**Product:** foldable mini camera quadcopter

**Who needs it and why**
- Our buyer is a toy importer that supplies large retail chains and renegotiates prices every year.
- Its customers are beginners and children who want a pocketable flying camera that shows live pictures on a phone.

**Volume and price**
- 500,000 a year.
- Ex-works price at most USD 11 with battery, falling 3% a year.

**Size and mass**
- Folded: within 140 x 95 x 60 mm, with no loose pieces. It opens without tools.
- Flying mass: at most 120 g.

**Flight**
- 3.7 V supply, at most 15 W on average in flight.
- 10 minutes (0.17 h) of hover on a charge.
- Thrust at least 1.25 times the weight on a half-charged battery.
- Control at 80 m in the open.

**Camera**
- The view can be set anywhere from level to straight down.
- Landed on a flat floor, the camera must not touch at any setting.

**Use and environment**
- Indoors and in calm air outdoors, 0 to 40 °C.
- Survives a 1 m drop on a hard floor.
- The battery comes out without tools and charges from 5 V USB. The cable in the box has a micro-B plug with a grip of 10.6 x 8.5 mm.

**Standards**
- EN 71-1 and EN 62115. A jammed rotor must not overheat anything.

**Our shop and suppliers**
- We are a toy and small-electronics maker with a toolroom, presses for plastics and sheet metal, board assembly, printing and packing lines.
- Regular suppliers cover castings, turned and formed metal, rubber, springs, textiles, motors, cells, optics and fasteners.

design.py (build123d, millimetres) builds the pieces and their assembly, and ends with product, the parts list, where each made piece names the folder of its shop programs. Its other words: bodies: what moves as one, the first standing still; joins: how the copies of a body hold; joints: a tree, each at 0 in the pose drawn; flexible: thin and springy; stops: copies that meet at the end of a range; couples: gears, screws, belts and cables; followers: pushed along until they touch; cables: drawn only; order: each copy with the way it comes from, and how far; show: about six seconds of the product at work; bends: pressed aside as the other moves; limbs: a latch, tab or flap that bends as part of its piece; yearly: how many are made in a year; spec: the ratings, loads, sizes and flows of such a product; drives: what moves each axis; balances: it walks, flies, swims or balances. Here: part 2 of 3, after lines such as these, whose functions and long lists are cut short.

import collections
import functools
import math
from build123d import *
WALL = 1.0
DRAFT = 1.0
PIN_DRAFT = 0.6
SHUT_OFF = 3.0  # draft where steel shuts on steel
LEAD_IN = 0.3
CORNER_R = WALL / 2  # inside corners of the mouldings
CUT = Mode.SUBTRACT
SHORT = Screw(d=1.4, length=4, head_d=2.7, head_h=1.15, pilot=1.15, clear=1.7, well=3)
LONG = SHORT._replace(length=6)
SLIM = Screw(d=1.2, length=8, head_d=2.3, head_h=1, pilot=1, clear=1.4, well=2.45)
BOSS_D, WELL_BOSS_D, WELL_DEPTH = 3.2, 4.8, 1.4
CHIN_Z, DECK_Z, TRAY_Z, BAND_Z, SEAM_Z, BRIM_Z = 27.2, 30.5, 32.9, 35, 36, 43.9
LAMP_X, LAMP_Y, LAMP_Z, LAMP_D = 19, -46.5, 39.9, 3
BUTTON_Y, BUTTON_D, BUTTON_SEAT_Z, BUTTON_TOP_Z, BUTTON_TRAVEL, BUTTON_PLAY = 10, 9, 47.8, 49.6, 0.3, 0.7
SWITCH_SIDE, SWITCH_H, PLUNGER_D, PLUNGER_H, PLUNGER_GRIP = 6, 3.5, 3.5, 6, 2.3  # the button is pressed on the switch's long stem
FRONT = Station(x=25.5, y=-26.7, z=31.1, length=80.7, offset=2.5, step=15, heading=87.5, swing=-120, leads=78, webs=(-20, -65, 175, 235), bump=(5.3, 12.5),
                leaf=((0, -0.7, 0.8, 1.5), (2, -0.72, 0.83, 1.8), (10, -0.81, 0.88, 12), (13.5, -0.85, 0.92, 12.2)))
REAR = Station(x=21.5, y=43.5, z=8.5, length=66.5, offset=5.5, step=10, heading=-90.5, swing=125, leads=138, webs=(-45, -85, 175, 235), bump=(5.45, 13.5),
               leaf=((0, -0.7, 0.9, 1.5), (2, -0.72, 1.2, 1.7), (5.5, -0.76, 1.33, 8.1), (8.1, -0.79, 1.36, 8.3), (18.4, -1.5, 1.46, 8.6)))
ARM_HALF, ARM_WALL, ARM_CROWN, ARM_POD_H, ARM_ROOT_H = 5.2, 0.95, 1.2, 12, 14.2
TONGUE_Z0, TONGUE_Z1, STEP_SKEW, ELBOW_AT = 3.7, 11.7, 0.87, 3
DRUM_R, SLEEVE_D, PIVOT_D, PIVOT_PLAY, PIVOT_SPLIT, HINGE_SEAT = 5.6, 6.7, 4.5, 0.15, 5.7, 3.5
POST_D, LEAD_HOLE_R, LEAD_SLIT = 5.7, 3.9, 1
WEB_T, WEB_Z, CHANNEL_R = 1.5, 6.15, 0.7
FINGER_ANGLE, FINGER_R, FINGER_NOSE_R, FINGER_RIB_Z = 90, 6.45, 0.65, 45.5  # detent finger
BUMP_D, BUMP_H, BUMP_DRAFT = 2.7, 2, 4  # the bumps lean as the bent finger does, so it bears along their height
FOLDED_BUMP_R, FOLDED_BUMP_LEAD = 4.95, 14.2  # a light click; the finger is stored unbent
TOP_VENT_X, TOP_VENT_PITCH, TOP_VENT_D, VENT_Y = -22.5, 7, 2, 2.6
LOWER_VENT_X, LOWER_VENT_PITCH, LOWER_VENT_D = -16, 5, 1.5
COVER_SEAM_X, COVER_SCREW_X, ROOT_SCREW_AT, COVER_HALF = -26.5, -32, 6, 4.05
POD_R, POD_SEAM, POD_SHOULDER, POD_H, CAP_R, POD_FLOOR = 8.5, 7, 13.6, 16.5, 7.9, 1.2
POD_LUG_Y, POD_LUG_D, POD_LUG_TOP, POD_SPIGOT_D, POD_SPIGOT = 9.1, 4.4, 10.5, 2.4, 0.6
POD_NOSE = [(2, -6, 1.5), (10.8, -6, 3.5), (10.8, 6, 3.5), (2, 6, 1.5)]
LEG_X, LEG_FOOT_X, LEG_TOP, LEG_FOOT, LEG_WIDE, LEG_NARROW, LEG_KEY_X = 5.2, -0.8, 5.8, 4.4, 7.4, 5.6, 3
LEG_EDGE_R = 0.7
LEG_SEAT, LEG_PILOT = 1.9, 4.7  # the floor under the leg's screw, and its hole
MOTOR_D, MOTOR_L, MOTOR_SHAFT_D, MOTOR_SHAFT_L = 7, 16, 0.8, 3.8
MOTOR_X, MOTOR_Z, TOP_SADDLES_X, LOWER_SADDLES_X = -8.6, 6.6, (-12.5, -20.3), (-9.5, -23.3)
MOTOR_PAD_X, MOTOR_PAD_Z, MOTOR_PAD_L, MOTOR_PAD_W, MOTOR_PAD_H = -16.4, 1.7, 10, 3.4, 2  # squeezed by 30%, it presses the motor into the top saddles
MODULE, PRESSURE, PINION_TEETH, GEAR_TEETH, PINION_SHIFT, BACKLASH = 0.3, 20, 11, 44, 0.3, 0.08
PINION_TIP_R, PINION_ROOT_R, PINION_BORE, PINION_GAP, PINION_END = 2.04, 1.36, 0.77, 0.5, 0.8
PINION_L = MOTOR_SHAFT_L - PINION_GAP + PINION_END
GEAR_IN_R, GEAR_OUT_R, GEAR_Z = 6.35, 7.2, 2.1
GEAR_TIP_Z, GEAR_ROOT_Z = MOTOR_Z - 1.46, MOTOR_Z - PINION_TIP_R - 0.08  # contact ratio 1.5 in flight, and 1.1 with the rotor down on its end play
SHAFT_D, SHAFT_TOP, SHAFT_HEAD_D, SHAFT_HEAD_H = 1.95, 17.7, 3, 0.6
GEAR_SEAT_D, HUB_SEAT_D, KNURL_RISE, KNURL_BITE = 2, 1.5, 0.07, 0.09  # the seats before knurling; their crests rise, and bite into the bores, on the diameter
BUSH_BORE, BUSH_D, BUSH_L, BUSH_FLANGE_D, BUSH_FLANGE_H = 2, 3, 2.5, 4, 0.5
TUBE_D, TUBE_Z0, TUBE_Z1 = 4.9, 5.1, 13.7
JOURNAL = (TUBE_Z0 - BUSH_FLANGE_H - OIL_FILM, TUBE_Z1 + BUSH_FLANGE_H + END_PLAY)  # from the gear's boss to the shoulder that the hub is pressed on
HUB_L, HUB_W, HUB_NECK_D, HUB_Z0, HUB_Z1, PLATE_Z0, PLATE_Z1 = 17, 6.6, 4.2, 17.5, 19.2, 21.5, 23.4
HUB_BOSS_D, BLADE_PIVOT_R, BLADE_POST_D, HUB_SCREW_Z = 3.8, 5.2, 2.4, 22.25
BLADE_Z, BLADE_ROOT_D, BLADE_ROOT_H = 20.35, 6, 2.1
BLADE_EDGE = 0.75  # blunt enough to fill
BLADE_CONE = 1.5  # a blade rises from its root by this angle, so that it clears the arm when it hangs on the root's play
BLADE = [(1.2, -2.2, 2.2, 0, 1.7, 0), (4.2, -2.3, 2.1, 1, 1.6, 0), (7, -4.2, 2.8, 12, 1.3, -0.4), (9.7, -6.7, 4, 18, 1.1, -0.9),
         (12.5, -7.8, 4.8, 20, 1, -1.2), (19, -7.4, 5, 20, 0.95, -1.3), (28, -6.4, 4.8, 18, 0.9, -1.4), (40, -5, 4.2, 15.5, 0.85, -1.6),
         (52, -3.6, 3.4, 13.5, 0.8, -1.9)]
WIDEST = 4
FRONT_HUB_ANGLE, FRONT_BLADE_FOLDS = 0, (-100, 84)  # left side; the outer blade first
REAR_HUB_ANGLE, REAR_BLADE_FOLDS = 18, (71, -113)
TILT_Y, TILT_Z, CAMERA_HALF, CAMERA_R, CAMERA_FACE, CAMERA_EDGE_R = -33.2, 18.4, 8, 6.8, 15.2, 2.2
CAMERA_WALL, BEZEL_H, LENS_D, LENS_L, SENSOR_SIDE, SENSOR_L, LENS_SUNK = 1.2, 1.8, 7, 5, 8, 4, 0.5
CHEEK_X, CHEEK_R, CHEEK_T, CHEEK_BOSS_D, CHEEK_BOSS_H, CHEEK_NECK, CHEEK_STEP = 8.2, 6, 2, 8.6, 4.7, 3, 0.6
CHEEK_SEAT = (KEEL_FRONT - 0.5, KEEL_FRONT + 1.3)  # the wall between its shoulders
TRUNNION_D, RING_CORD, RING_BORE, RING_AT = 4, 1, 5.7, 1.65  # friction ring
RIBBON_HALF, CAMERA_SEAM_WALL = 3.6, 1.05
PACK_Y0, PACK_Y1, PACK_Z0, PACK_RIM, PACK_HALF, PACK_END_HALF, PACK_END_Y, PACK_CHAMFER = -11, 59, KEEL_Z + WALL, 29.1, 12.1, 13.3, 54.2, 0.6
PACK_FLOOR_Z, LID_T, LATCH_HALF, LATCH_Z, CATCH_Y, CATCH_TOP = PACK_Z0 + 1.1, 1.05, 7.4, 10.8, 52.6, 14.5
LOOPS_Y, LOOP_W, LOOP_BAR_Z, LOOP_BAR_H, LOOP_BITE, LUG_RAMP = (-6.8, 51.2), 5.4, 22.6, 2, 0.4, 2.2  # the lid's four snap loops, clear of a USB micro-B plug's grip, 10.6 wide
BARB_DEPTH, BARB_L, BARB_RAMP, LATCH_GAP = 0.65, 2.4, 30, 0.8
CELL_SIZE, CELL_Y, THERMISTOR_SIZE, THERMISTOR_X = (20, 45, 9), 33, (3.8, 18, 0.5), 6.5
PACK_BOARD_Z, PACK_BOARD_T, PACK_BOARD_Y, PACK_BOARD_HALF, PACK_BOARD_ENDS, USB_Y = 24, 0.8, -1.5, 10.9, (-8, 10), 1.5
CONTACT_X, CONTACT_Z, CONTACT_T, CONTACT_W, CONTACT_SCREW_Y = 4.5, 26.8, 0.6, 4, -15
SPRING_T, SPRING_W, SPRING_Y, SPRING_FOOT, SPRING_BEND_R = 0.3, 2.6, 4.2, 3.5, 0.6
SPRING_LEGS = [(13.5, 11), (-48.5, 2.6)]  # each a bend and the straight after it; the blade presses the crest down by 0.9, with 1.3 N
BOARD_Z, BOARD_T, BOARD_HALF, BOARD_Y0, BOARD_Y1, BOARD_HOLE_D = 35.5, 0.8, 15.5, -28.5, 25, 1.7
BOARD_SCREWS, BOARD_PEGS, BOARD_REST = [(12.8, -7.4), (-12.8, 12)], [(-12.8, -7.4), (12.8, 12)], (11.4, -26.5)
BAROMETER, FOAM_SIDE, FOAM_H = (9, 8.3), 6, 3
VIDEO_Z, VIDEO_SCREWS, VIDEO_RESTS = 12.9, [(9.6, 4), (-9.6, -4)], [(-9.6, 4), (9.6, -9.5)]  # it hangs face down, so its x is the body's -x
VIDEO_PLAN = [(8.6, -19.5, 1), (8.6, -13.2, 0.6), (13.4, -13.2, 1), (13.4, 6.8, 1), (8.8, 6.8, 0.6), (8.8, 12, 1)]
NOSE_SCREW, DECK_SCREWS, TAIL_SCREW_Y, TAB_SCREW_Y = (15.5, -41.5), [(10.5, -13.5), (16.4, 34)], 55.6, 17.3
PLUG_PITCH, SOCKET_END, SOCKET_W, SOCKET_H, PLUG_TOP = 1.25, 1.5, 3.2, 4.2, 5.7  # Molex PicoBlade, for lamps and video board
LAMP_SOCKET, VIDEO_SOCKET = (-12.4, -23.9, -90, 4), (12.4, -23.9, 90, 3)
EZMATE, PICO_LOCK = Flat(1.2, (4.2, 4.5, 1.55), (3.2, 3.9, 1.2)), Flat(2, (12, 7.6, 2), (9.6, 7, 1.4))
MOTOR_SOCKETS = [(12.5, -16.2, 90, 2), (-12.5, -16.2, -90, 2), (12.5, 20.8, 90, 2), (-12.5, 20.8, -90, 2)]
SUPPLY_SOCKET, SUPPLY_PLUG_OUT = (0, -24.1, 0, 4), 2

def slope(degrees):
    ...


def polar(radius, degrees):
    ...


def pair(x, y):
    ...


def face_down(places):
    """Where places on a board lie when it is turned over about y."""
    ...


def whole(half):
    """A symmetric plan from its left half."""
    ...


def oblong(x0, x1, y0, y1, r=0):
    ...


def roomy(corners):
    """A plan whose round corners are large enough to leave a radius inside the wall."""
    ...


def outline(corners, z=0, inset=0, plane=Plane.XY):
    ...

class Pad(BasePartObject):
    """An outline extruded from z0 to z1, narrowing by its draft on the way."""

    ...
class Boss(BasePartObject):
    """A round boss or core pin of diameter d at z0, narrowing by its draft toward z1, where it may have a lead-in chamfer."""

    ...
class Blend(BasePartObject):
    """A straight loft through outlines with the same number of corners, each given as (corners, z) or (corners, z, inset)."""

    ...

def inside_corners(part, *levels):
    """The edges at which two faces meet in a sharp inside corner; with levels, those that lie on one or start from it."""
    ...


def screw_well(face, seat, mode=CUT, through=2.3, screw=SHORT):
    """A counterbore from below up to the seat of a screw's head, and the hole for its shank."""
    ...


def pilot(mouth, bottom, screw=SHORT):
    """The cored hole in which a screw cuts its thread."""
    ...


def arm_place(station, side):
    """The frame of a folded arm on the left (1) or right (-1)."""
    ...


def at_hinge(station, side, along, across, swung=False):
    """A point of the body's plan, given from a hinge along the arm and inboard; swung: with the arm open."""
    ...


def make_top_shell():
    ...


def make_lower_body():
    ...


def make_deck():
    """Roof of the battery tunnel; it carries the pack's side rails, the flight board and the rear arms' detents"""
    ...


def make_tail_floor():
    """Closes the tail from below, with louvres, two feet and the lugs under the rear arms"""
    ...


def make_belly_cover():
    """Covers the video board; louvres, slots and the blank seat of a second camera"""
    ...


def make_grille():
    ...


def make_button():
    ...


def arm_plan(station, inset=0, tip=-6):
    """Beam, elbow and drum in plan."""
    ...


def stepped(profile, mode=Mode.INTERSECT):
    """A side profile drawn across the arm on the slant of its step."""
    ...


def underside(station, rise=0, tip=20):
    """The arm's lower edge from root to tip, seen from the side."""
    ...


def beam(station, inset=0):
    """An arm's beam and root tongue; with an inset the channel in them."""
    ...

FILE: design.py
def pod_profile():
    outer = POD_R - (POD_SHOULDER - POD_SEAM) * slope(DRAFT)
    return [(0, POD_SEAM), (POD_R, POD_SEAM), (outer, POD_SHOULDER, 0.3), (CAP_R, POD_SHOULDER), (CAP_R - 0.9, POD_H, 1.8), (0, POD_H)]


def arm_screws(station):
    """x and level of the arm cover's two screws."""
    return [(COVER_SCREW_X, 0), (station.step - ROOT_SCREW_AT - station.length, TONGUE_Z0)]


def motor_room(play=0):
    Boss(MOTOR_D + play, MOTOR_X - MOTOR_L - 0.05, MOTOR_X + 0.05, 0, Plane.YZ.shift_origin((0, 0, MOTOR_Z)), CUT)


def top_vents():
    with Locations((TOP_VENT_X, 0)), GridLocations(TOP_VENT_PITCH, 2 * VENT_Y, 3, 2):
        Boss(TOP_VENT_D, 15, 11, DRAFT, mode=CUT)


def pod_cover_room(mode=CUT):
    Boss(2 * POD_R + 0.65, -0.1, POD_SEAM, 2.2, mode=mode)


def hinge_bore():
    Boss(PIVOT_D + PIVOT_PLAY, TONGUE_Z1 + 0.1, TONGUE_Z0, mode=CUT)


def lead_slit(station, mode=CUT):
    """Opens the leads' window to the drum's edge, so that they are laid in with motor and plug on them."""
    with Locations((-station.length, station.offset)), PolarLocations(0, 1, station.leads):
        Blend((oblong(LEAD_HOLE_R - 0.3, DRUM_R + 0.8, -LEAD_SLIT / 2 - 0.3, LEAD_SLIT / 2 + 0.3), TONGUE_Z0 - 0.1),
              (oblong(LEAD_HOLE_R, DRUM_R + 0.3, -LEAD_SLIT / 2, LEAD_SLIT / 2), TONGUE_Z1 + 0.1), mode=mode)


@functools.cache
def arm(station):
    hinge, inner, tube = (-station.length, station.offset), POD_R - ARM_WALL, TUBE_D / 2
    with BuildPart() as piece:
        add(beam(station))
        pod_cover_room()
        revolve(outline(pod_profile(), plane=Plane.XZ))
        Pad(POD_NOSE, POD_SEAM, POD_SEAM + ARM_WALL, SHUT_OFF)
        with Locations((0, POD_LUG_Y), (0, -POD_LUG_Y)):
            Boss(BOSS_D, POD_SEAM, POD_LUG_TOP, DRAFT)
            Boss(POD_SPIGOT_D, POD_SEAM, POD_SEAM - POD_SPIGOT, 5)
        with BuildPart(mode=CUT) as channel:  # it stops at the pod's wall, which is the motor's front stop
            add(beam(station, ARM_WALL))
            fillet(channel.edges().filter_by_position(Axis.Z, TONGUE_Z1 - WALL, POD_H), CHANNEL_R)
            Boss(2 * -MOTOR_X - 0.3, 20, MOTOR_Z + 2.3, mode=CUT)
        # inside of the pod with the tube for both bushings
        revolve(outline([(tube - 0.07, 4), (inner + 0.05, 4), (inner - 0.1, POD_SHOULDER - 0.8), (CAP_R - 1, POD_SHOULDER - 0.6),
                         (CAP_R - 1.7, POD_H - ARM_WALL, 0.8), (3.6, POD_H - ARM_WALL, CORNER_R), (3.5, TUBE_Z1 - ARM_WALL),
                         (tube, TUBE_Z1 - ARM_WALL, CORNER_R)], plane=Plane.XZ), mode=CUT)
        Boss(TUBE_D - 0.02, POD_SEAM + 0.5, TUBE_Z0)
        Boss(HUB_NECK_D + 1, POD_H + 0.1, TUBE_Z1, DRAFT, mode=CUT)
        Boss(BUSH_D - 0.03, TUBE_Z0, TUBE_Z0 + BUSH_L + 0.1, 0, mode=CUT)
        Boss(BUSH_D - 0.03, TUBE_Z1, TUBE_Z1 - BUSH_L - 0.1, 0, mode=CUT)
        Boss(BUSH_D - 0.4, TUBE_Z1, TUBE_Z0, DRAFT, mode=CUT)
        with Locations((0, POD_LUG_Y), (0, -POD_LUG_Y)):
            pilot(POD_SEAM - POD_SPIGOT, POD_LUG_TOP - 0.9, SLIM)
        with BuildPart():  # saddles and back stop of the motor, ribs and bosses
            for x in TOP_SADDLES_X:
                Pad(oblong(x - 0.55, x + 0.55, -6, 6), 14, MOTOR_Z + 0.6, PIN_DRAFT)
            Pad(oblong(MOTOR_X - MOTOR_L - 1.15, MOTOR_X - MOTOR_L - 0.05, -1.2, 1.2), 14.5, MOTOR_Z + 1.5, PIN_DRAFT)
            motor_room()
            with Locations((-40, 0), (station.step + 9 - station.length, 0)):
                Pad(oblong(-0.6, 0.6, -6, 6), 16, 10, PIN_DRAFT)
            for angle in station.webs:
                with Locations(hinge), PolarLocations(0, 1, angle):
                    Pad(oblong(SLEEVE_D / 2 - 0.5, 24, -WEB_T / 2, WEB_T / 2), ARM_ROOT_H + 1, WEB_Z, PIN_DRAFT)
            for x, level in arm_screws(station):
                with Locations((x, 0)):
                    Boss(BOSS_D + 0.2, 15, level + WELL_DEPTH + ARM_WALL)
                    pilot(level + WELL_DEPTH + ARM_WALL, level + WELL_DEPTH + SHORT.length + 1)
            add(beam(station, ARM_WALL / 2), mode=Mode.INTERSECT)
        along_beam = inside_corners(piece.part).filter_by_position(Axis.X, station.step + 8 - station.length, TOP_SADDLES_X[0] + 1)
        fillet(along_beam.filter_by_position(Axis.Z, MOTOR_Z + 2, POD_H), CORNER_R)
        top_vents()
        with Locations(hinge):
            Boss(SLEEVE_D, TONGUE_Z1 - 0.5, TONGUE_Z0)
            hinge_bore()
            with PolarLocations(LEAD_HOLE_R, 1, station.leads):
                Pad(oblong(-0.6, 0.5, -1.2, 1.2, 0.3), TONGUE_Z1 + 0.1, TONGUE_Z1 - WALL - CHANNEL_R, 0, mode=CUT)
        lead_slit(station)
        with BuildPart(), Locations(hinge):  # the detent's two bumps
            with Locations(polar(FOLDED_BUMP_R, FINGER_ANGLE + FOLDED_BUMP_LEAD), polar(station.bump[0], FINGER_ANGLE + abs(station.swing) - station.bump[1])):
                Boss(BUMP_D, TONGUE_Z0, TONGUE_Z0 + BUMP_H, BUMP_DRAFT)
            Boss(2 * DRUM_R - 1, TONGUE_Z0 - 1, TONGUE_Z1, 0, mode=CUT)
    return piece.part


@functools.cache
def arm_cover(station):
    """Closes the channel from the pod cover to the root"""
    with BuildPart() as cover:
        Pad(arm_plan(station, tip=COVER_SEAM_X + ARM_HALF - COVER_HALF - 0.1), -1, 8, 0, ARM_HALF - COVER_HALF)
        stepped([*underside(station), *reversed(underside(station, POD_FLOOR))])
        with Locations((-station.length, station.offset)):
            Boss(SLEEVE_D + 0.1, 0, 8, 0, mode=CUT)
        for x, level in arm_screws(station):
            with Locations((x, 0)):
                Boss(WELL_BOSS_D, level + 0.5, level + WELL_DEPTH + ARM_WALL)
                screw_well(level, level + WELL_DEPTH)
    return cover.part


def mirrored(part, plane=Plane.XZ):
    with BuildPart() as image:
        add(part)
        mirror(about=plane, mode=Mode.REPLACE)
    return image.part


def make_front_left_arm():
    return arm(FRONT)


def make_front_right_arm():
    return mirrored(arm(FRONT))


def make_rear_left_arm():
    return mirrored(arm(REAR))


def make_rear_right_arm():
    return arm(REAR)


def make_front_left_arm_cover():
    return arm_cover(FRONT)


def make_front_right_arm_cover():
    return mirrored(arm_cover(FRONT))


def make_rear_left_arm_cover():
    return mirrored(arm_cover(REAR))


def make_rear_right_arm_cover():
    return arm_cover(REAR)


def motor_gate(mode=CUT):
    """The opening in the pod cover's wall that the motor reaches through."""
    Pad(oblong(-10, -5, -COVER_HALF, COVER_HALF), POD_SEAM + 1, POD_FLOOR, 2.3, -0.3, mode=mode)


def pod_screw_holes(socket_mode=CUT):
    """Wells for the screws, and sockets for the arm's spigots."""
    with Locations((0, POD_LUG_Y), (0, -POD_LUG_Y)):
        screw_well(0, SLIM.head_h, through=POD_SEAM - POD_SPIGOT - SLIM.head_h, screw=SLIM)
        Boss(POD_SPIGOT_D + 0.12, POD_SEAM, POD_SEAM - POD_SPIGOT - 0.05, 5, mode=socket_mode)


@functools.cache
def make_rear_pod_cover():
    with BuildPart() as cover:
        Boss(2 * POD_R, POD_SEAM, 0, DRAFT)
        fillet(cover.edges().sort_by(Axis.Z)[0], 0.6)
        with BuildPart() as nose:
            Pad(POD_NOSE, POD_SEAM, 0)
            fillet(nose.faces().sort_by(Axis.Z)[0].edges(), 0.6)
        with Locations((0, POD_LUG_Y), (0, -POD_LUG_Y)):
            Boss(POD_LUG_D, POD_SEAM, 0)
        Pad(oblong(COVER_SEAM_X, -6, -COVER_HALF, COVER_HALF), 0, POD_FLOOR, 0)  # tongue under the motor
        with BuildPart(mode=CUT):
            Boss(2 * (POD_R - ARM_WALL), POD_SEAM + 0.1, POD_FLOOR, DRAFT)
            Pad(POD_NOSE, POD_SEAM + 0.1, POD_FLOOR, DRAFT, POD_FLOOR)
        motor_gate()
        pod_screw_holes()
        with BuildPart():  # saddles that catch the motor in a knock
            for x in LOWER_SADDLES_X:
                Pad(oblong(x - 0.55, x + 0.55, -COVER_HALF + 0.3, COVER_HALF - 0.3), ARM_WALL - 0.3, MOTOR_Z - 1.6, PIN_DRAFT)
            motor_room(0.4)
        with Locations((MOTOR_PAD_X, 0)):  # the pad's seat
            Pad(MOTOR_PAD_PLAN, POD_FLOOR, MOTOR_PAD_Z)
        Pad(oblong(COVER_SEAM_X - 1, COVER_SEAM_X + 0.4, -1.3, 1.3), -0.1, POD_FLOOR, 0, mode=CUT)  # room for the arm cover's gate mark
        Pad(oblong(COVER_SEAM_X - 1.5, COVER_SEAM_X + 1.9, -2.5, 2.5), POD_FLOOR, 2 * POD_FLOOR, 0)  # a lip that the arm cover holds
        with Locations((LOWER_VENT_X, 0)), GridLocations(LOWER_VENT_PITCH, 2 * VENT_Y, 3, 2):
            Boss(LOWER_VENT_D, -0.1, POD_FLOOR, 0, mode=CUT)
    return cover.part


def make_front_pod_cover():
    with BuildPart() as cover:
        add(make_rear_pod_cover())
        Pad(oblong(LEG_KEY_X - 1, LEG_X + LEG_TOP / 2 + 1.8, -5.2, 5.2, 2.6), POD_FLOOR - 0.1, LEG_SEAT)  # the leg's screw and key
        with Locations((LEG_X, 0)):
            Boss(SHORT.clear, -0.1, LEG_SEAT, 0, mode=CUT)
        Pad(oblong(LEG_KEY_X - 0.55, LEG_KEY_X + 0.55, -2.3, 2.3), -0.1, LEG_SEAT, 0, mode=CUT)
    return cover.part


def make_leg():
    foot = -FRONT.z
    lean = lambda z: LEG_X + (LEG_FOOT_X - LEG_X) * z / foot
    with BuildPart() as leg:
        for way in (1, -1):
            Pad([(LEG_FOOT_X - LEG_FOOT / 2, foot, 1), (LEG_FOOT_X + LEG_FOOT / 2, foot, 1), (LEG_X + LEG_TOP / 2, 0), (LEG_X - LEG_TOP / 2, 0)], 0, way * 4, plane=Plane.XZ)
        Blend(*((oblong(-6, 12, -wide / 2, wide / 2), z) for wide, z in ((LEG_NARROW, foot - 1), (LEG_WIDE, 1))), mode=Mode.INTERSECT)
        fillet([edge for flank in leg.faces() if abs(flank.normal_at().Y) > 0.9 for edge in flank.edges() if edge.center().Z < -1], LEG_EDGE_R)
        for way in (1, -1):
            Pad([(lean(z) + x, z) for x, z in ((-1.3, foot + 1.5), (-0.2, foot + 1.5), (-0.5, -5), (-1.6, -5))], way * 4, way * 0.7, DRAFT, plane=Plane.XZ, mode=CUT)
            Pad(oblong(lean(-12) + 0.4, lean(-12) + 1.5, -13.2, -10.8, 0.5), way * 4, way * 0.6, PIN_DRAFT, plane=Plane.XZ, mode=CUT)
        Pad(oblong(LEG_KEY_X - 0.47, LEG_KEY_X + 0.47, -2.2, 2.2), -0.3, ARM_WALL - 0.1, 0)  # key and screw hole
        with Locations((LEG_X, 0)):
            pilot(0, -LEG_PILOT)
    return leg.part


# ---------------------------------------------------------------- drive and rotor

PINION_R = MODULE * PINION_TEETH / 2
BASE_R = PINION_R * math.cos(math.radians(PRESSURE))


def half_tooth(radius):
    """Half the angle, in radians, that a pinion tooth takes at a radius."""
    involute = lambda angle: math.tan(angle) - angle
    at_pitch = (math.pi / 2 + 2 * PINION_SHIFT * slope(PRESSURE)) / PINION_TEETH
    return at_pitch + involute(math.radians(PRESSURE)) - involute(math.acos(BASE_R / max(radius, BASE_R)))


def make_pinion():
    """Module 0.3, 11 teeth, pressed on the motor's shaft until its blind bore bottoms"""
    flank = lambda way: [polar(r, way * math.degrees(half_tooth(r))) for r in (BASE_R, (BASE_R + PINION_TIP_R) / 2, PINION_TIP_R)]
    with BuildPart() as pinion:
        with BuildSketch(mode=Mode.PRIVATE) as tooth:
            with BuildLine():
                ThreePointArc(*flank(1))
                ThreePointArc(*flank(-1))
                Line(flank(1)[2], flank(-1)[2])
                Polyline(flank(1)[0], (0, 0), flank(-1)[0])
            make_face()
        with BuildSketch():
            Circle(PINION_ROOT_R)
            with PolarLocations(0, PINION_TEETH):
                add(tooth.sketch)
        extrude(amount=PINION_L)
        Boss(PINION_BORE, 0, PINION_L - PINION_END, 0, mode=CUT)
        chamfer(pinion.faces().sort_by(Axis.Z)[0].inner_wires()[0].edges(), LEAD_IN)
    return pinion.part


def crown_tooth_section(radius):
    """At each radius the crown gear is the rack that rolls with the pinion there."""
    rolling = radius * PINION_TEETH / GEAR_TEETH
    lean = math.tan(math.acos(BASE_R / rolling))
    half = math.pi * radius / GEAR_TEETH - rolling * half_tooth(rolling) - BACKLASH / 2
    edge = [(half - (z - MOTOR_Z + rolling) * lean, z) for z in (GEAR_ROOT_Z - 0.03, GEAR_TIP_Z)]
    return outline([*edge, *((-y, z) for y, z in reversed(edge))], radius, plane=Plane.YZ)


def make_crown_gear():
    """44 teeth; its boss carries the lift into the lower bushing"""
    web = GEAR_ROOT_Z - WALL
    with BuildPart(mode=Mode.PRIVATE) as tooth:
        loft([crown_tooth_section(r) for r in (GEAR_IN_R, (GEAR_IN_R + GEAR_OUT_R) / 2, GEAR_OUT_R - 0.05)], ruled=True)
    with BuildPart() as gear:
        revolve(outline([(0, GEAR_Z), (1.95, GEAR_Z), (2, web), (GEAR_OUT_R, web), (GEAR_OUT_R, GEAR_ROOT_Z), (GEAR_IN_R - 0.5, GEAR_ROOT_Z),
                         (GEAR_IN_R - 0.6, GEAR_ROOT_Z - 0.15), (2, GEAR_ROOT_Z - 0.15), (1.9, JOURNAL[0]), (0, JOURNAL[0])], plane=Plane.XZ))
        with PolarLocations(0, GEAR_TEETH, 180 / GEAR_TEETH):
            add(tooth.part)
        with PolarLocations(4, 6):
            Boss(2.2, web - 0.1, GEAR_ROOT_Z, 0, mode=CUT)
        Boss(GEAR_SEAT_D + KNURL_RISE - KNURL_BITE, GEAR_Z - 0.1, TUBE_Z0, 0, mode=CUT)
        chamfer(gear.faces().sort_by(Axis.Z)[0].edges().sort_by(SortBy.RADIUS)[0], 0.3)
    return gear.part


def make_rotor_shaft():
    """Stepped, so that the hub's knurl passes gear and bushings freely. The gear stops on the head and the hub on the shoulder, which sets the end play"""
    with BuildPart() as shaft:  # the knurls are drawn as plain bands at their crests
        Boss(SHAFT_D, JOURNAL[0] - LEAD_IN, JOURNAL[1], 0)
        Boss(HUB_SEAT_D + KNURL_RISE, JOURNAL[1], SHAFT_TOP, 0, lead=LEAD_IN)
        Boss(GEAR_SEAT_D + KNURL_RISE, JOURNAL[0] - LEAD_IN, GEAR_Z, 0)
        Boss(SHAFT_HEAD_D, GEAR_Z, GEAR_Z - SHAFT_HEAD_H, 0)
    return shaft.part


def make_hub():
    neck = JOURNAL[1]
    with BuildPart() as hub:
        Pad(oblong(-HUB_L / 2, HUB_L / 2, -HUB_W / 2, HUB_W / 2, HUB_W / 2 - 0.1), HUB_Z1, HUB_Z0, 2)
        fillet(hub.faces().sort_by(Axis.Z)[0].edges(), 0.5)
        Boss(HUB_NECK_D, HUB_Z0, neck, DRAFT)
        Boss(HUB_BOSS_D, HUB_Z1, PLATE_Z0, 0)
        with Locations(*pair(BLADE_PIVOT_R, 0)):
            Boss(BLADE_POST_D, HUB_Z1, PLATE_Z0 + 0.7, 0, lead=LEAD_IN)
        Boss(HUB_SEAT_D + KNURL_RISE - KNURL_BITE, neck - 0.1, SHAFT_TOP + 0.25, 0, mode=CUT)
        pilot(PLATE_Z0, SHAFT_TOP)
    return hub.part


def make_hub_plate():
    with BuildPart() as plate:
        Pad(oblong(-HUB_L / 2, HUB_L / 2, -HUB_W / 2, HUB_W / 2, HUB_W / 2 - 0.1), PLATE_Z0, PLATE_Z1, 2)
        fillet(plate.faces().sort_by(Axis.Z)[-1].edges(), 0.4)
        with Locations(*pair(BLADE_PIVOT_R, 0)):
            Boss(BLADE_POST_D + 0.15, PLATE_Z0 - 0.1, PLATE_Z0 + 0.8, 0, mode=CUT)
        Boss(SHORT.well, PLATE_Z1 + 0.1, HUB_SCREW_Z, 0, mode=CUT)
        Boss(SHORT.clear, PLATE_Z0 - 0.1, PLATE_Z1, 0, mode=CUT)
    return plate.part


def blade_camber(station):
    """Trailing edge, middle and leading edge of a station's mean line, as y and z."""
    radius, trailing, leading, pitch, _, droop = station
    camber, level = 0.04 * (leading - trailing) * min(pitch / 15, 1), droop + radius * slope(BLADE_CONE)
    return [(y, level + y * slope(pitch) + arch) for y, arch in ((trailing, 0), ((trailing + leading) / 2, camber), (leading, 0))]


def blade_section(station):
    thickness = station[4]
    edge = max(BLADE_EDGE, 2 * thickness - 1.9)
    upper, lower = ([(y, z + way * t / 2) for (y, z), t in zip(blade_camber(station), (edge, thickness, edge))] for way in (1, -1))
    upper, lower = ([Vector(station[0], y, z) for y, z in side] for side in (upper, lower[::-1]))
    return Face(Wire([Edge.make_spline(upper, parameters=[0, 1, 2]), Edge.make_line(upper[2], lower[0]),
                      Edge.make_spline(lower, parameters=[0, 1, 2]), Edge.make_line(lower[2], upper[0])]))


@functools.cache
def make_blade_a():
    """Turns anticlockwise, seen from above."""
    with BuildPart() as blade:
        loft([blade_section(station) for station in BLADE[:WIDEST + 1]])
        loft([blade_section(station) for station in BLADE[WIDEST:]])
        Boss(BLADE_ROOT_D, -BLADE_ROOT_H / 2, BLADE_ROOT_H / 2, 0)
        Boss(BLADE_POST_D + 0.2, -2, 2, 0, mode=CUT)
    return blade.part


def make_blade_b():
    return mirrored(make_blade_a())


# ---------------------------------------------------------------- camera

def camera_profile(front=BEZEL_H - CAMERA_FACE):
    return [(front, -CAMERA_R), (CAMERA_R, -CAMERA_R, CAMERA_R), (CAMERA_R, CAMERA_R, CAMERA_R), (front, CAMERA_R)]


CAMERA_PINS = [(-3.1, 4.3), (-3.1, -4.3)]
RIBBON_SLOT = [(0, 1.3), (CAMERA_R + 1, 1.3), (CAMERA_R + 1, -CAMERA_R - 1), (-1.3, -CAMERA_R - 1), (-1.3, -5), (0, -5)]


def camera_front():
    Pad(oblong(-25, BEZEL_H - CAMERA_FACE, -9, 9), 9, 0, PIN_DRAFT, -0.08, mode=CUT)


def camera_room(mode=CUT):
    """The inside of a half. It runs out through the open front, so its sides lean as a shut-off does."""
    with BuildPart(mode=Mode.PRIVATE) as room:
        Pad(camera_profile(-18), -1, CAMERA_HALF - CAMERA_WALL, SHUT_OFF, CAMERA_SEAM_WALL - slope(SHUT_OFF))
        fillet(room.faces().sort_by(Axis.Z)[-1].edges().filter_by(lambda edge: edge.center().X > -15), CAMERA_EDGE_R - CAMERA_WALL)
    add(room.part, mode=mode)


@functools.cache
def camera_half():
    """Half of the housing, lying on its seam: x runs back from the lens, z along the tilt axis."""
    sensor_back = LENS_SUNK + LENS_L + SENSOR_L - CAMERA_FACE
    with BuildPart() as half:
        Pad(camera_profile(-20), 0, CAMERA_HALF)
        fillet(half.faces().sort_by(Axis.Z)[-1].edges().filter_by(lambda edge: edge.center().X > -19), CAMERA_EDGE_R)
        camera_room()
        camera_front()
        Boss(RING_BORE - 0.25, CAMERA_HALF - 0.3, CHEEK_X + RING_AT - 0.65)  # trunnion, ribs and posts
        Boss(TRUNNION_D + 0.03, CAMERA_HALF, CHEEK_X + CHEEK_BOSS_H - WALL - 0.1, lead=LEAD_IN)
        Boss(TRUNNION_D - 2.2, CAMERA_HALF - CAMERA_WALL - 0.1, CHEEK_X + 2.5, mode=CUT)
        Pad(oblong(sensor_back + 0.05, sensor_back + 1.35, -5.8, 5.8), CAMERA_HALF - 0.9, RIBBON_HALF - 0.6, PIN_DRAFT)
        with Locations((0, 5.05), (0, -5.05)):
            Pad(oblong(sensor_back - 2.8, sensor_back - 1.5, -1, 1), CAMERA_HALF - 0.9, 0.5, PIN_DRAFT)
        with Locations(*CAMERA_PINS):
            Boss(3.5, CAMERA_HALF - 0.7, 0)
        Pad(RIBBON_SLOT, -1, RIBBON_HALF, SHUT_OFF, mode=CUT)
    return half.part


def make_camera_left_half():
    with BuildPart() as half:
        add(camera_half())
        with Locations(*CAMERA_PINS):
            Boss(1.3, 0.1, -2, lead=LEAD_IN)
    return half.part


def make_camera_right_half():
    with BuildPart() as half:
        add(camera_half())
        mirror(about=Plane.XZ, mode=Mode.REPLACE)
        with Locations(*CAMERA_PINS):
            Boss(1.4, -0.1, 3, mode=CUT)
    return half.part


def make_camera_bezel():
    """The face is z = 0."""
    frame = oblong(-CAMERA_HALF, CAMERA_HALF, -CAMERA_R, CAMERA_R, CAMERA_EDGE_R)
    with BuildPart() as bezel:
        Pad(frame, -BEZEL_H, 0)
        fillet(bezel.faces().sort_by(Axis.Z)[-1].edges(), 0.3)
        Pad(oblong(-5.6, 5.6, -4.8, 4.8, 2), 0.1, -0.85, SHUT_OFF, mode=CUT)
        Boss(LENS_D + 1.8, -1, -0.35, 5)
        Pad(oblong(-CAMERA_HALF, CAMERA_HALF, -CAMERA_R, CAMERA_R, CAMERA_EDGE_R + 0.3), -BEZEL_H, -BEZEL_H - 1.2, 2, CAMERA_WALL + 0.2)  # spigot
        Pad(frame, -BEZEL_H - 1.3, -BEZEL_H, 2, CAMERA_WALL + WALL + 0.25, mode=CUT)
        Boss(LENS_D + 0.1, -4, 1, 0, mode=CUT)
    return bezel.part


def make_camera_cheek():
    """x runs back from the tilt axis, z outward. Its neck is cemented in a notch of the body, which the belly cover closes."""
    front, back = CHEEK_SEAT[0] - TILT_Y - 0.05, CHEEK_SEAT[1] - TILT_Y + 0.05
    tail = [(front, CHEEK_R, 1), (front, CHEEK_NECK), (back, CHEEK_NECK), (back, CHEEK_NECK + 1.5), (back + 1.25, CHEEK_NECK + 1.5)]
    with BuildPart() as cheek:
        Pad([(-CHEEK_R, CHEEK_R, CHEEK_R), *tail, *((c[0], -c[1], *c[2:]) for c in reversed(tail)), (-CHEEK_R, -CHEEK_R, CHEEK_R)], 0, CHEEK_T, 2)
        Boss(2 * CHEEK_R - 0.5, CHEEK_T - 0.3, CHEEK_T + CHEEK_STEP, SHUT_OFF)
        Boss(CHEEK_BOSS_D, CHEEK_T - 0.3, CHEEK_BOSS_H, SHUT_OFF)
        fillet(cheek.faces().sort_by(Axis.Z)[-1].edges(), 0.6)
        Boss(RING_BORE, -0.1, RING_AT + 0.65, 0, mode=CUT)
        Boss(TRUNNION_D + 0.3, 0, CHEEK_BOSS_H - WALL, 0, mode=CUT)
        chamfer(cheek.faces().sort_by(Axis.Z)[0].inner_wires()[0].edges(), 0.3)
    return cheek.part


# ---------------------------------------------------------------- battery pack

def pack_plan(chamfer=0):
    """With a chamfer, nose and sides are drawn in by it."""
    return whole([(PACK_HALF - chamfer, PACK_Y0 + chamfer, 2), (PACK_HALF - chamfer, PACK_END_Y, 0), (PACK_END_HALF - chamfer, PACK_END_Y + 1.8, 0),
                  (PACK_END_HALF - chamfer, PACK_Y1, 1.3)])


PACK_PLAN = pack_plan()
LATCH_WINDOW = oblong(-LATCH_HALF - 0.3, LATCH_HALF + 0.3, CATCH_Y - BARB_L - 1.5, PACK_Y1 - 1.2)

def latch_profile():
    """Stem, grip, riser and barb, seen from the side. Once the barb is clear, the riser meets the catch, which spares the stem and starts the pack outward."""
    back, barb, low = PACK_Y1 - (PACK_RIM - PACK_Z0) * slope(DRAFT), CATCH_Y - 1.2, CATCH_TOP - BARB_DEPTH
    return [(back, PACK_Z0 + 0.1), (back - 0.12, LATCH_Z), (CATCH_Y + LATCH_GAP, LATCH_Z), (CATCH_Y + 0.6, CATCH_TOP + 0.2), (barb, CATCH_TOP + 0.2),
            (barb - 0.03, low), (barb - 0.4, low), (barb - BARB_L, low + (BARB_L - 0.4) * slope(BARB_RAMP)), (barb - BARB_L, CATCH_TOP + 1.3),
            (CATCH_Y + 1.55, CATCH_TOP + 1.3), (CATCH_Y + LATCH_GAP + WALL, LATCH_Z + WALL, CORNER_R), (back - 1.1, LATCH_Z + WALL, CORNER_R),
            (back - 1, PACK_Z0 + 0.1)]


def pack_notches(mode=CUT):
    """Flared ways for the contact blades, and the opening for the USB micro-B socket."""
    half = CONTACT_W / 2
    with Locations(*pair(CONTACT_X, PACK_Y0)):
        Pad([(-half - 1, -1), (half + 1, -1), (half, 0.8), (half, 1.3), (-half, 1.3), (-half, 0.8)], PACK_RIM + 1, CONTACT_Z - 0.7, SHUT_OFF, -0.6, mode=mode)
    Pad(oblong(PACK_HALF - 1.3, PACK_HALF + 1, USB_Y - 4.1, USB_Y + 4.1), PACK_RIM + 1, PACK_BOARD_Z + 0.2, SHUT_OFF, -0.3, mode=mode)


LOOP_PLACES = [(side, y) for side in (1, -1) for y in LOOPS_Y]
LOOP_FOOT_Z = LOOP_BAR_Z - LOOP_BAR_H - 1.5


def lug_ramp(side, y, length=0):
    """The plan of the wedge that leads a loop between the tunnel's rails. At the pack's nose its point is cut off."""
    end = y - LOOP_W / 2 - 0.1
    cut_off = max(PACK_Y0 + 0.1 - end + LUG_RAMP, 0)
    start = end - LUG_RAMP + cut_off
    corners = [(PACK_HALF - 2, start), (PACK_HALF - 0.5 + cut_off, start), (PACK_END_HALF, end - 0.4), (PACK_END_HALF, end + length), (PACK_HALF - 2, end + length)]
    return [(side * x, along) for x, along in corners]


def loop_windows(mode=CUT):
    for side, y in LOOP_PLACES:
        Pad(oblong(side * (PACK_HALF - 0.25), side * (PACK_END_HALF + 0.5), y - LOOP_W / 2 + 1.1, y + LOOP_W / 2 - 1.1), PACK_RIM + LID_T + 0.1, LOOP_BAR_Z, 2.5, mode=mode)


def make_battery_tray():
    floor, lean = PACK_FLOOR_Z, lambda z: (PACK_RIM - z) * slope(DRAFT)
    board_end = PACK_BOARD_Y + PACK_BOARD_ENDS[1]
    with BuildPart() as tray:
        Blend((pack_plan(PACK_CHAMFER), PACK_Z0, lean(PACK_Z0)), (PACK_PLAN, PACK_Z0 + PACK_CHAMFER, lean(PACK_Z0 + PACK_CHAMFER)), (PACK_PLAN, PACK_RIM))
        for side, y in LOOP_PLACES:  # a ramp ahead of each of the lid's loops, and the barb that its bar snaps under
            Pad(lug_ramp(side, y), PACK_RIM, LOOP_FOOT_Z, PIN_DRAFT)
            Pad(oblong(side * (PACK_HALF - 0.5), side * (PACK_HALF + LOOP_BITE + 0.2), y - 1.1, y + 1.1), PACK_RIM, LOOP_BAR_Z + 0.03, PIN_DRAFT)
        Pad(roomy(PACK_PLAN), PACK_RIM + 0.1, floor, DRAFT, ARM_WALL, mode=CUT)
        with Locations(*pair(10, PACK_BOARD_Y - 6), *pair(10, PACK_BOARD_Y + 6)):  # ribs under the board
            Pad(oblong(-1.5, 1.5, -0.55, 0.55), floor - 0.3, PACK_BOARD_Z, PIN_DRAFT)
        Pad(oblong(0.8 - PACK_HALF, PACK_HALF - 0.8, board_end + 0.1, board_end + 1.2), floor - 0.3, PACK_BOARD_Z + PACK_BOARD_T, PIN_DRAFT)
        fillet(inside_corners(tray.part, floor), CORNER_R)
        Pad(oblong(-6, 6, 10, 33, 1.5), PACK_Z0 - 0.1, PACK_Z0 + 0.1, 0, mode=CUT)  # label recess
        Pad(LATCH_WINDOW, floor + CORNER_R, PACK_Z0 - 0.1, 0, mode=CUT)
        with BuildPart():
            Pad(latch_profile(), -LATCH_HALF - 1, LATCH_HALF + 1, 0, plane=Plane.YZ)
            Pad(oblong(-LATCH_HALF, LATCH_HALF, 45, 62), PACK_Z0 + 0.2, LATCH_Z - 1, PIN_DRAFT, mode=Mode.INTERSECT)
        with Locations((0, CATCH_Y + LATCH_GAP + 0.7), (0, CATCH_Y + LATCH_GAP + 2.7)):  # the thumb's ribs, well ahead of the stem
            Pad(oblong(-5, 5, -0.5, 0.5, 0.45), LATCH_Z + 0.1, LATCH_Z - 0.5, 10)
        pack_notches()
    return tray.part


def make_battery_lid():
    """Its four loops snap over the tray's barbs, and guide the pack between the tunnel's rails."""
    top = PACK_RIM + LID_T
    with BuildPart() as lid:
        Blend((PACK_PLAN, PACK_RIM), (PACK_PLAN, top - PACK_CHAMFER, 0.02), (pack_plan(PACK_CHAMFER / 2), top, 0.04))
        for side, y in LOOP_PLACES:
            near, ends = side * (PACK_HALF + 0.03), (y - LOOP_W / 2, y + LOOP_W / 2)
            Pad(lug_ramp(side, y, LOOP_W + 0.1), PACK_RIM, top, 2)
            Blend((oblong(near, side * PACK_END_HALF, *ends), PACK_RIM), (oblong(near, side * PACK_END_HALF, *ends), LOOP_FOOT_Z + 1.5, 0.08),
                  (oblong(near + side * LOOP_BITE * 1.2, side * PACK_END_HALF, *ends), LOOP_FOOT_Z, 0.1))
        loop_windows()
        with Locations(*pair(PACK_HALF - 1.7, 23)):  # tongues that set it on the tray
            Pad(oblong(-0.65, 0.65, -6, 6), PACK_RIM + 0.1, PACK_RIM - 1.2, DRAFT)
        with Locations((0, PACK_Y0 + 1.7)):
            Pad(oblong(-1.5, 1.5, -0.65, 0.65), PACK_RIM + 0.1, PACK_RIM - 1.2, DRAFT)
        with Locations((0, PACK_Y1 - 1.7)):
            Pad(oblong(-8, 8, -0.65, 0.65), PACK_RIM + 0.1, PACK_RIM - 1.2, DRAFT)
        with Locations(*pair(9.8, PACK_BOARD_Y - 6.8), (-10, PACK_BOARD_Y + 5.5)):  # posts that hold the board down
            Boss(1.5, PACK_RIM + 0.1, PACK_BOARD_Z + PACK_BOARD_T + 0.05)
        with Locations(*pair(CONTACT_X, SPRING_Y + SPRING_FOOT - 0.8)):  # posts on the springs' heels, which spare their solder
            Boss(1.5, PACK_RIM + 0.1, PACK_BOARD_Z + PACK_BOARD_T + SPRING_T)
    return lid.part


CONTACT_OUTLINE = [(x, side * y, r) for side in (-1, 1) for x, y, r in [(-6.2, CONTACT_W / 2, 0.6), (8.5, CONTACT_W / 2, 0.6), (10, CONTACT_W / 2 - 0.8, 0.4)][::-side]]
CONTACT_WIRES, CONTACT_WIRE_D = (-4.7, -2.8), 0.85


def make_contact_blade():
    with BuildPart() as blade:
        extrude(outline(CONTACT_OUTLINE), CONTACT_T)
        Hole(SHORT.clear / 2)
        with Locations(*((x, 0) for x in CONTACT_WIRES)):
            Hole(CONTACT_WIRE_D / 2)
    return blade.part


def make_contact_spring():
    """Its foot lies on z = 0 and ends at x = 0; x runs toward the blade."""
    with BuildPart() as spring:
        with BuildSketch(Plane.XZ):
            with BuildLine():
                middle = Line((-SPRING_FOOT, SPRING_T / 2), (0, SPRING_T / 2))
                for angle, length in SPRING_LEGS:
                    bend = JernArc(middle @ 1, middle % 1, SPRING_BEND_R + SPRING_T / 2, angle)
                    middle = Line(bend @ 1, bend @ 1 + bend % 1 * length)
            trace(line_width=SPRING_T)
        extrude(amount=SPRING_W / 2, both=True)
    return spring.part


# ---------------------------------------------------------------- boards

FLIGHT_PLAN = oblong(-BOARD_HALF, BOARD_HALF, BOARD_Y0, BOARD_Y1, 2)
PACK_BOARD_PLAN = oblong(-PACK_BOARD_HALF, PACK_BOARD_HALF, *PACK_BOARD_ENDS, 1)
MOTOR_PAD_PLAN = oblong(-MOTOR_PAD_L / 2, MOTOR_PAD_L / 2, -MOTOR_PAD_W / 2, MOTOR_PAD_W / 2, 0.8)
FOAM_PLAN = oblong(-FOAM_SIDE / 2, FOAM_SIDE / 2, -FOAM_SIDE / 2, FOAM_SIDE / 2, 1)


def board(plan, thickness, holes, d):
    with BuildPart() as laminate:
        extrude(outline(plan), thickness)
        with Locations(*holes):
            Hole(d / 2)
    return laminate.part


def make_flight_board():
    return board(FLIGHT_PLAN, BOARD_T, BOARD_SCREWS + BOARD_PEGS, BOARD_HOLE_D)


def make_video_board():
    return board(whole(VIDEO_PLAN), BOARD_T, VIDEO_SCREWS, BOARD_HOLE_D)


def make_battery_board():
    with BuildPart() as laminate:
        extrude(outline(PACK_BOARD_PLAN), PACK_BOARD_T)
    return laminate.part


def make_motor_pad():
    with BuildPart() as pad:
        extrude(outline(MOTOR_PAD_PLAN), MOTOR_PAD_H)
    return pad.part


def make_barometer_foam():
    with BuildPart() as foam:
        extrude(outline(FOAM_PLAN), FOAM_H)
    return foam.part


# ---------------------------------------------------------------- bought parts

def make_screw(size):
    """The head bears at z = 0."""
    r, head, tip, top = size.d / 2, size.head_d / 2, -size.length, size.head_h
    with BuildPart() as screw:
        revolve(outline([(0, tip), (0.15, tip), (r, tip + 0.8 * size.d), (r, 0), (head, 0), (head, top - 0.45), (head - 0.4, top), (0, top)], plane=Plane.XZ))
        with PolarLocations(0, 2, angular_range=180):
            Pad(oblong(-r, r, -0.17, 0.17), top, top - 0.55, 0, mode=CUT)
    return screw.part


def make_motor_can():
    """The front face is z = 0."""
    with BuildPart() as can:
        Boss(MOTOR_D, 0, -MOTOR_L, 0)
        chamfer(can.edges().filter_by(GeomType.CIRCLE), 0.2)
        Boss(MOTOR_SHAFT_D + 0.04, 0.1, -MOTOR_L + 2, 0, mode=CUT)
        Boss(MOTOR_D - 2.2, -1.5, -MOTOR_L + 3, 0, mode=CUT)
    return can.part


def make_motor_armature():
    with BuildPart() as armature:
        Boss(MOTOR_SHAFT_D, -MOTOR_L + 2.1, MOTOR_SHAFT_L, 0, lead=0.1)
        Boss(MOTOR_D - 2.5, -1.6, -MOTOR_L + 3.1, 0)
    return armature.part


def make_bushing():
    """The flange lies on z = 0."""
    with BuildPart() as bushing:
        Boss(BUSH_D, 0, -BUSH_L, 0)
        chamfer(bushing.edges().sort_by(Axis.Z)[0], 0.2)
        Boss(BUSH_FLANGE_D, 0, BUSH_FLANGE_H, 0)
        Hole(BUSH_BORE / 2)
    return bushing.part


def make_lamp():
    with BuildPart() as lamp:
        revolve(outline([(0, 0), (1.9, 0), (1.9, 1), (LAMP_D / 2, 1), (LAMP_D / 2, 5.15, LAMP_D / 2 - 0.1), (0, 5.15)], plane=Plane.XZ))
        Pad(oblong(-1.5, 1.5, -0.25, 0.25), 0, -4, 0)
    return lamp.part


def make_camera_module():
    """The front of the lens is z = 0."""
    with BuildPart() as module:
        Boss(LENS_D, 0, -LENS_L, 0)
        Boss(LENS_D - 1.2, 0.1, -0.6, 50, mode=CUT)
        with Locations((0, 0, -2.9)):
            Sphere(2.8, arc_size1=0)
        Pad(oblong(-SENSOR_SIDE / 2, SENSOR_SIDE / 2, -SENSOR_SIDE / 2, SENSOR_SIDE / 2, 0.5), -LENS_L, -LENS_L - SENSOR_L, 0)
    return module.part


def make_friction_ring():
    with BuildPart() as ring:
        Torus((TRUNNION_D + RING_CORD) / 2, RING_CORD / 2)
    return ring.part


def make_cell():
    with BuildPart() as cell:
        Box(*CELL_SIZE, align=(Align.CENTER, Align.CENTER, Align.MIN))
        fillet(cell.edges().filter_by(Axis.Y), 1.5)
    return cell.part


def make_thermistor():
    """A bead between two films."""
    with BuildPart() as film:
        Box(*THERMISTOR_SIZE, align=(Align.CENTER, Align.MIN, Align.MIN))
    return film.part


def motor_plug_plan():
    """The cut corner is its key."""
    x, y = EZMATE.plug[0] / 2, EZMATE.plug[1] / 2
    return [(-x, -y), (x, -y), (x, y - 0.6), (x - 0.6, y), (-x, y)]


def make_motor_plug():
    """It is pressed down into its socket."""
    with BuildPart() as plug:
        Pad(motor_plug_plan(), EZMATE.socket[2] - EZMATE.plug[2], EZMATE.socket[2], 0, -0.01)
    return plug.part


def make_motor_socket():
    width, length, height = EZMATE.socket
    with BuildPart() as socket:
        Pad(oblong(-width / 2, width / 2, -length / 2, length / 2), 0, height, 0)
        Pad(motor_plug_plan(), height - EZMATE.plug[2], height, 0, mode=CUT)
        Pad(oblong(-EZMATE.pitch, EZMATE.pitch, -length, 0), height - 1, height, 0, mode=CUT)
    return socket.part


def make_supply_plug(grip=0.01):
    """It is pushed in along +y; the rib on its side is its key."""
    (width, length, height), mouth, low = PICO_LOCK.plug, -PICO_LOCK.socket[1] / 2, (PICO_LOCK.socket[2] - PICO_LOCK.plug[2]) / 2
    with BuildPart() as plug:
        Pad(oblong(-width / 2 - grip, width / 2 + grip, mouth - SUPPLY_PLUG_OUT, mouth - SUPPLY_PLUG_OUT + length), low, low + height, 0)
        Pad(oblong(0, width / 2 + 0.5, mouth - SUPPLY_PLUG_OUT, mouth - SUPPLY_PLUG_OUT + length), low, low + height / 2, 0)
    return plug.part


def make_supply_socket():
    width, length, height = PICO_LOCK.socket
    with BuildPart() as socket:
        Pad(oblong(-width / 2, width / 2, -length / 2, length / 2), 0, height, 0)
        add(make_supply_plug(0), mode=CUT)
    return socket.part


def make_socket(ways):
    """Its ways lie along x; the key slot is on the -y side."""
    half = (ways - 1) * PLUG_PITCH / 2 + SOCKET_END
    with BuildPart() as socket:
        Pad(oblong(-half, half, -SOCKET_W / 2, SOCKET_W / 2), 0, SOCKET_H, 0)
        Pad(oblong(0.4 - half, half - 0.4, 0.4 - SOCKET_W / 2, SOCKET_W / 2 - 0.4), PLUG_TOP - 4, SOCKET_H, 0, mode=CUT)
        Pad(oblong(-0.5, 0.5, -SOCKET_W, 0), PLUG_TOP - 4, SOCKET_H, 0, mode=CUT)
    return socket.part


def make_plug(ways):
    half = (ways - 1) * PLUG_PITCH / 2 + SOCKET_END
    with BuildPart() as plug:
        Pad(oblong(0.4 - half, half - 0.4, 0.4 - SOCKET_W / 2, SOCKET_W / 2 - 0.4), PLUG_TOP - 4, PLUG_TOP, 0, -0.01)
        Pad(oblong(-0.45, 0.45, -SOCKET_W / 2, 0), PLUG_TOP - 4, PLUG_TOP, 0)
        Pad(oblong(-half, half, -SOCKET_W / 2, SOCKET_W / 2), PLUG_TOP - 0.8, PLUG_TOP, 0)
    return plug.part


def make_switch_body():
    with BuildPart() as body:
        Pad(oblong(-SWITCH_SIDE / 2, SWITCH_SIDE / 2, -SWITCH_SIDE / 2, SWITCH_SIDE / 2, 0.3), 0, SWITCH_H, 0)
        Boss(PLUNGER_D + 0.06, SWITCH_H + 0.1, WALL, 0, mode=CUT)
    return body.part


def make_switch_plunger():
    with BuildPart() as plunger:
        Boss(PLUNGER_D, WALL + BUTTON_TRAVEL, SWITCH_H + PLUNGER_H, 0)
    return plunger.part


# ---------------------------------------------------------------- places

ARMS = [(FRONT, 1), (FRONT, -1), (REAR, 1), (REAR, -1)]
ARM_NAMES = ["front left", "front right", "rear left", "rear right"]
ARM_PLACES = [arm_place(*each) for each in ARMS]
SPINS = [-1, 1, 1, -1]  # 1: anticlockwise from above
BLADE_STOPS = (-122, 122)  # where blade A, swung from straight, meets its hub
UPWARD, ALONG = Rot(180, 0, 0), Rot(0, 90, 0)  # a screw driven from below; z laid along the arm


def hub_place(k):
    station, side = ARMS[k]
    angle = FRONT_HUB_ANGLE if station is FRONT else REAR_HUB_ANGLE
    return Pos(ARM_PLACES[k].position) * Rot(0, 0, 90 + side * (angle - 90))


def blade_folds(k):
    station, side = ARMS[k]
    return [side * fold for fold in (FRONT_BLADE_FOLDS if station is FRONT else REAR_BLADE_FOLDS)]


def blade_places(k):
    """At rest the blades hang on the play of their roots."""
    return [hub_place(k) * Rot(0, 0, 180 * n) * Pos(BLADE_PIVOT_R, 0, BLADE_Z) * Rot(0, 0, fold) * Rot(0, BLADE_CONE, 0) for n, fold in enumerate(blade_folds(k))]


def camera_place(side):
    """x back from the lens, z outward along the tilt axis."""
    return Plane((0, TILT_Y, TILT_Z), (0, 1, 0), (side, 0, 0)).location


def socket_place(x, y, turn, ways):
    return Pos(x, y, BOARD_Z + BOARD_T) * Rot(0, 0, turn)


def forward(x, y, z):
    return Plane((x, y, z), (1, 0, 0), (0, -1, 0)).location


if __name__ == "__main__":
    short, long, slim = make_screw(SHORT), make_screw(LONG), make_screw(SLIM)
    front_pod_cover, rear_pod_cover, leg, motor_pad = make_front_pod_cover(), make_rear_pod_cover(), make_leg(), make_motor_pad()
    can, armature, pinion, gear, shaft = make_motor_can(), make_motor_armature(), make_pinion(), make_crown_gear(), make_rotor_shaft()
    bushing, hub, hub_plate, blade_a, blade_b = make_bushing(), make_hub(), make_hub_plate(), make_blade_a(), make_blade_b()
    lamp, cheek, ring, contact, spring = make_lamp(), make_camera_cheek(), make_friction_ring(), make_contact_blade(), make_contact_spring()
    motor, switch = Pos(MOTOR_X, 0, MOTOR_Z) * ALONG, Pos(0, BUTTON_Y, BOARD_Z + BOARD_T)
    bushing_seats = (Pos(0, 0, TUBE_Z0) * UPWARD, Pos(0, 0, TUBE_Z1))
    assembly = Compound(children=[
        Location() * make_lower_body(),  # Lower body-1
        Location() * make_top_shell(),  # Top shell-1
        Location() * make_deck(),  # Deck-1
        Location() * make_tail_floor(),  # Tail floor-1
        Location() * make_belly_cover(),  # Belly cover-1
        Location() * make_grille(),  # Grille-1
        *[forward(x, LAMP_Y, LAMP_Z) * lamp for x in (LAMP_X, -LAMP_X)],  # Lamp
        Pos(0, BUTTON_Y, BUTTON_SEAT_Z) * make_button(),  # Power button-1
        switch * make_switch_body(),  # Power switch-1
        switch * make_switch_plunger(),  # Switch plunger-1
        Pos(0, 0, BOARD_Z) * make_flight_board(),  # Flight board-1
        *[socket_place(*socket) * make_motor_socket() for socket in MOTOR_SOCKETS],  # Motor socket
        *[socket_place(*socket) * make_motor_plug() for socket in MOTOR_SOCKETS],  # Motor plug
        socket_place(*SUPPLY_SOCKET) * make_supply_socket(),  # Supply socket-1
        socket_place(*SUPPLY_SOCKET) * make_supply_plug(),  # Supply plug-1
        socket_place(*VIDEO_SOCKET) * make_socket(3),  # Video socket-1
        socket_place(*VIDEO_SOCKET) * make_plug(3),  # Video plug-1
        socket_place(*LAMP_SOCKET) * make_socket(4),  # Lamp socket-1
        socket_place(*LAMP_SOCKET) * make_plug(4),  # Lamp plug-1
        Pos(*BAROMETER, BOARD_Z + BOARD_T) * make_barometer_foam(),  # Barometer foam-1
        Pos(0, 0, VIDEO_Z) * Rot(0, 180, 0) * make_video_board(),  # Video board-1
        *[Pos(x, y, CONTACT_Z) * Rot(0, 0, 90) * contact for x, y in pair(CONTACT_X, CONTACT_SCREW_Y)],  # Contact blade
        ARM_PLACES[0] * make_front_left_arm(),  # Front left arm-1
        ARM_PLACES[1] * make_front_right_arm(),  # Front right arm-1
        ARM_PLACES[2] * make_rear_left_arm(),  # Rear left arm-1
        ARM_PLACES[3] * make_rear_right_arm(),  # Rear right arm-1
        ARM_PLACES[0] * make_front_left_arm_cover(),  # Front left arm cover-1
        ARM_PLACES[1] * make_front_right_arm_cover(),  # Front right arm cover-1
        ARM_PLACES[2] * make_rear_left_arm_cover(),  # Rear left arm cover-1
        ARM_PLACES[3] * make_rear_right_arm_cover(),  # Rear right arm cover-1
        *[place * front_pod_cover for place in ARM_PLACES[:2]],  # Front pod cover
        *[place * rear_pod_cover for place in ARM_PLACES[2:]],  # Rear pod cover
        *[place * leg for place in ARM_PLACES[:2]],  # Leg
        *[place * Pos(MOTOR_PAD_X, 0, MOTOR_PAD_Z) * motor_pad for place in ARM_PLACES],  # Motor pad
        *[place * motor * can for place in ARM_PLACES],  # Motor can
        *[place * motor * armature for place in ARM_PLACES],  # Motor armature
        *[place * motor * Pos(0, 0, PINION_GAP) * pinion for place in ARM_PLACES],  # Pinion
        *[place * gear for place in ARM_PLACES],  # Crown gear
        *[place * shaft for place in ARM_PLACES],  # Rotor shaft
        *[place * seat * bushing for place in ARM_PLACES for seat in bushing_seats],  # Bushing
        *[hub_place(k) * hub for k in range(4)],  # Hub
        *[hub_place(k) * hub_plate for k in range(4)],  # Hub plate
        *[place * blade_a for k in range(4) if SPINS[k] > 0 for place in blade_places(k)],  # Propeller blade A
        *[place * blade_b for k in range(4) if SPINS[k] < 0 for place in blade_places(k)],  # Propeller blade B
        camera_place(1) * make_camera_left_half(),  # Camera left half-1
        camera_place(-1) * make_camera_right_half(),  # Camera right half-1
        forward(0, TILT_Y - CAMERA_FACE, TILT_Z) * make_camera_bezel(),  # Camera bezel-1
        forward(0, TILT_Y - CAMERA_FACE + LENS_SUNK, TILT_Z) * make_camera_module(),  # Camera module-1
        *[camera_place(side) * Pos(0, 0, CHEEK_X) * cheek for side in (1, -1)],  # Camera cheek
        *[camera_place(side) * Pos(0, 0, CHEEK_X + RING_AT) * ring for side in (1, -1)],  # Friction ring
        Location() * make_battery_tray(),  # Battery tray-1
        Location() * make_battery_lid(),  # Battery lid-1
        Pos(0, CELL_Y, PACK_FLOOR_Z) * make_cell(),  # Battery cell-1
        Pos(THERMISTOR_X, CELL_Y - CELL_SIZE[1] / 2, PACK_FLOOR_Z + CELL_SIZE[2]) * make_thermistor(),  # Cell thermistor-1
        Pos(0, PACK_BOARD_Y, PACK_BOARD_Z) * make_battery_board(),  # Battery board-1
        *[Pos(x, y, PACK_BOARD_Z + PACK_BOARD_T) * Rot(0, 0, -90) * spring for x, y in pair(CONTACT_X, SPRING_Y)],  # Contact spring
        *[place * Pos(0, y, SLIM.head_h) * UPWARD * slim for place in ARM_PLACES for y in (POD_LUG_Y, -POD_LUG_Y)],  # Pod screw
        *[place * Pos(x, 0, z + WELL_DEPTH) * UPWARD * short for place, (station, _) in zip(ARM_PLACES, ARMS) for x, z in arm_screws(station)],  # Arm cover screw
        *[place * Pos(LEG_X, 0, LEG_SEAT) * long for place in ARM_PLACES[:2]],  # Leg screw
        *[hub_place(k) * Pos(0, 0, HUB_SCREW_Z) * short for k in range(4)],  # Hub screw
        *[Pos(*at_hinge(station, side, 0, 0), station.z + HINGE_SEAT) * UPWARD * long for station, side in ARMS],  # Hinge screw
        *[Pos(x, y, SEAM_Z - 0.5) * UPWARD * long for x, y in pair(*NOSE_SCREW)],  # Nose screw
        Pos(0, TAIL_SCREW_Y, DECK_Z + WELL_DEPTH) * UPWARD * long,  # Tail screw-1
        *[Pos(x, y, DECK_Z + WALL) * long for screw in DECK_SCREWS for x, y in pair(*screw)],  # Deck screw
        *[Pos(x, y, CONTACT_Z + CONTACT_T) * short for x, y in pair(CONTACT_X, CONTACT_SCREW_Y)],  # Contact screw
        *[Pos(x, y, BOARD_Z + BOARD_T) * short for x, y in BOARD_SCREWS],  # Flight board screw
        *[Pos(x, y, VIDEO_Z - BOARD_T) * UPWARD * short for x, y in face_down(VIDEO_SCREWS)],  # Video board screw
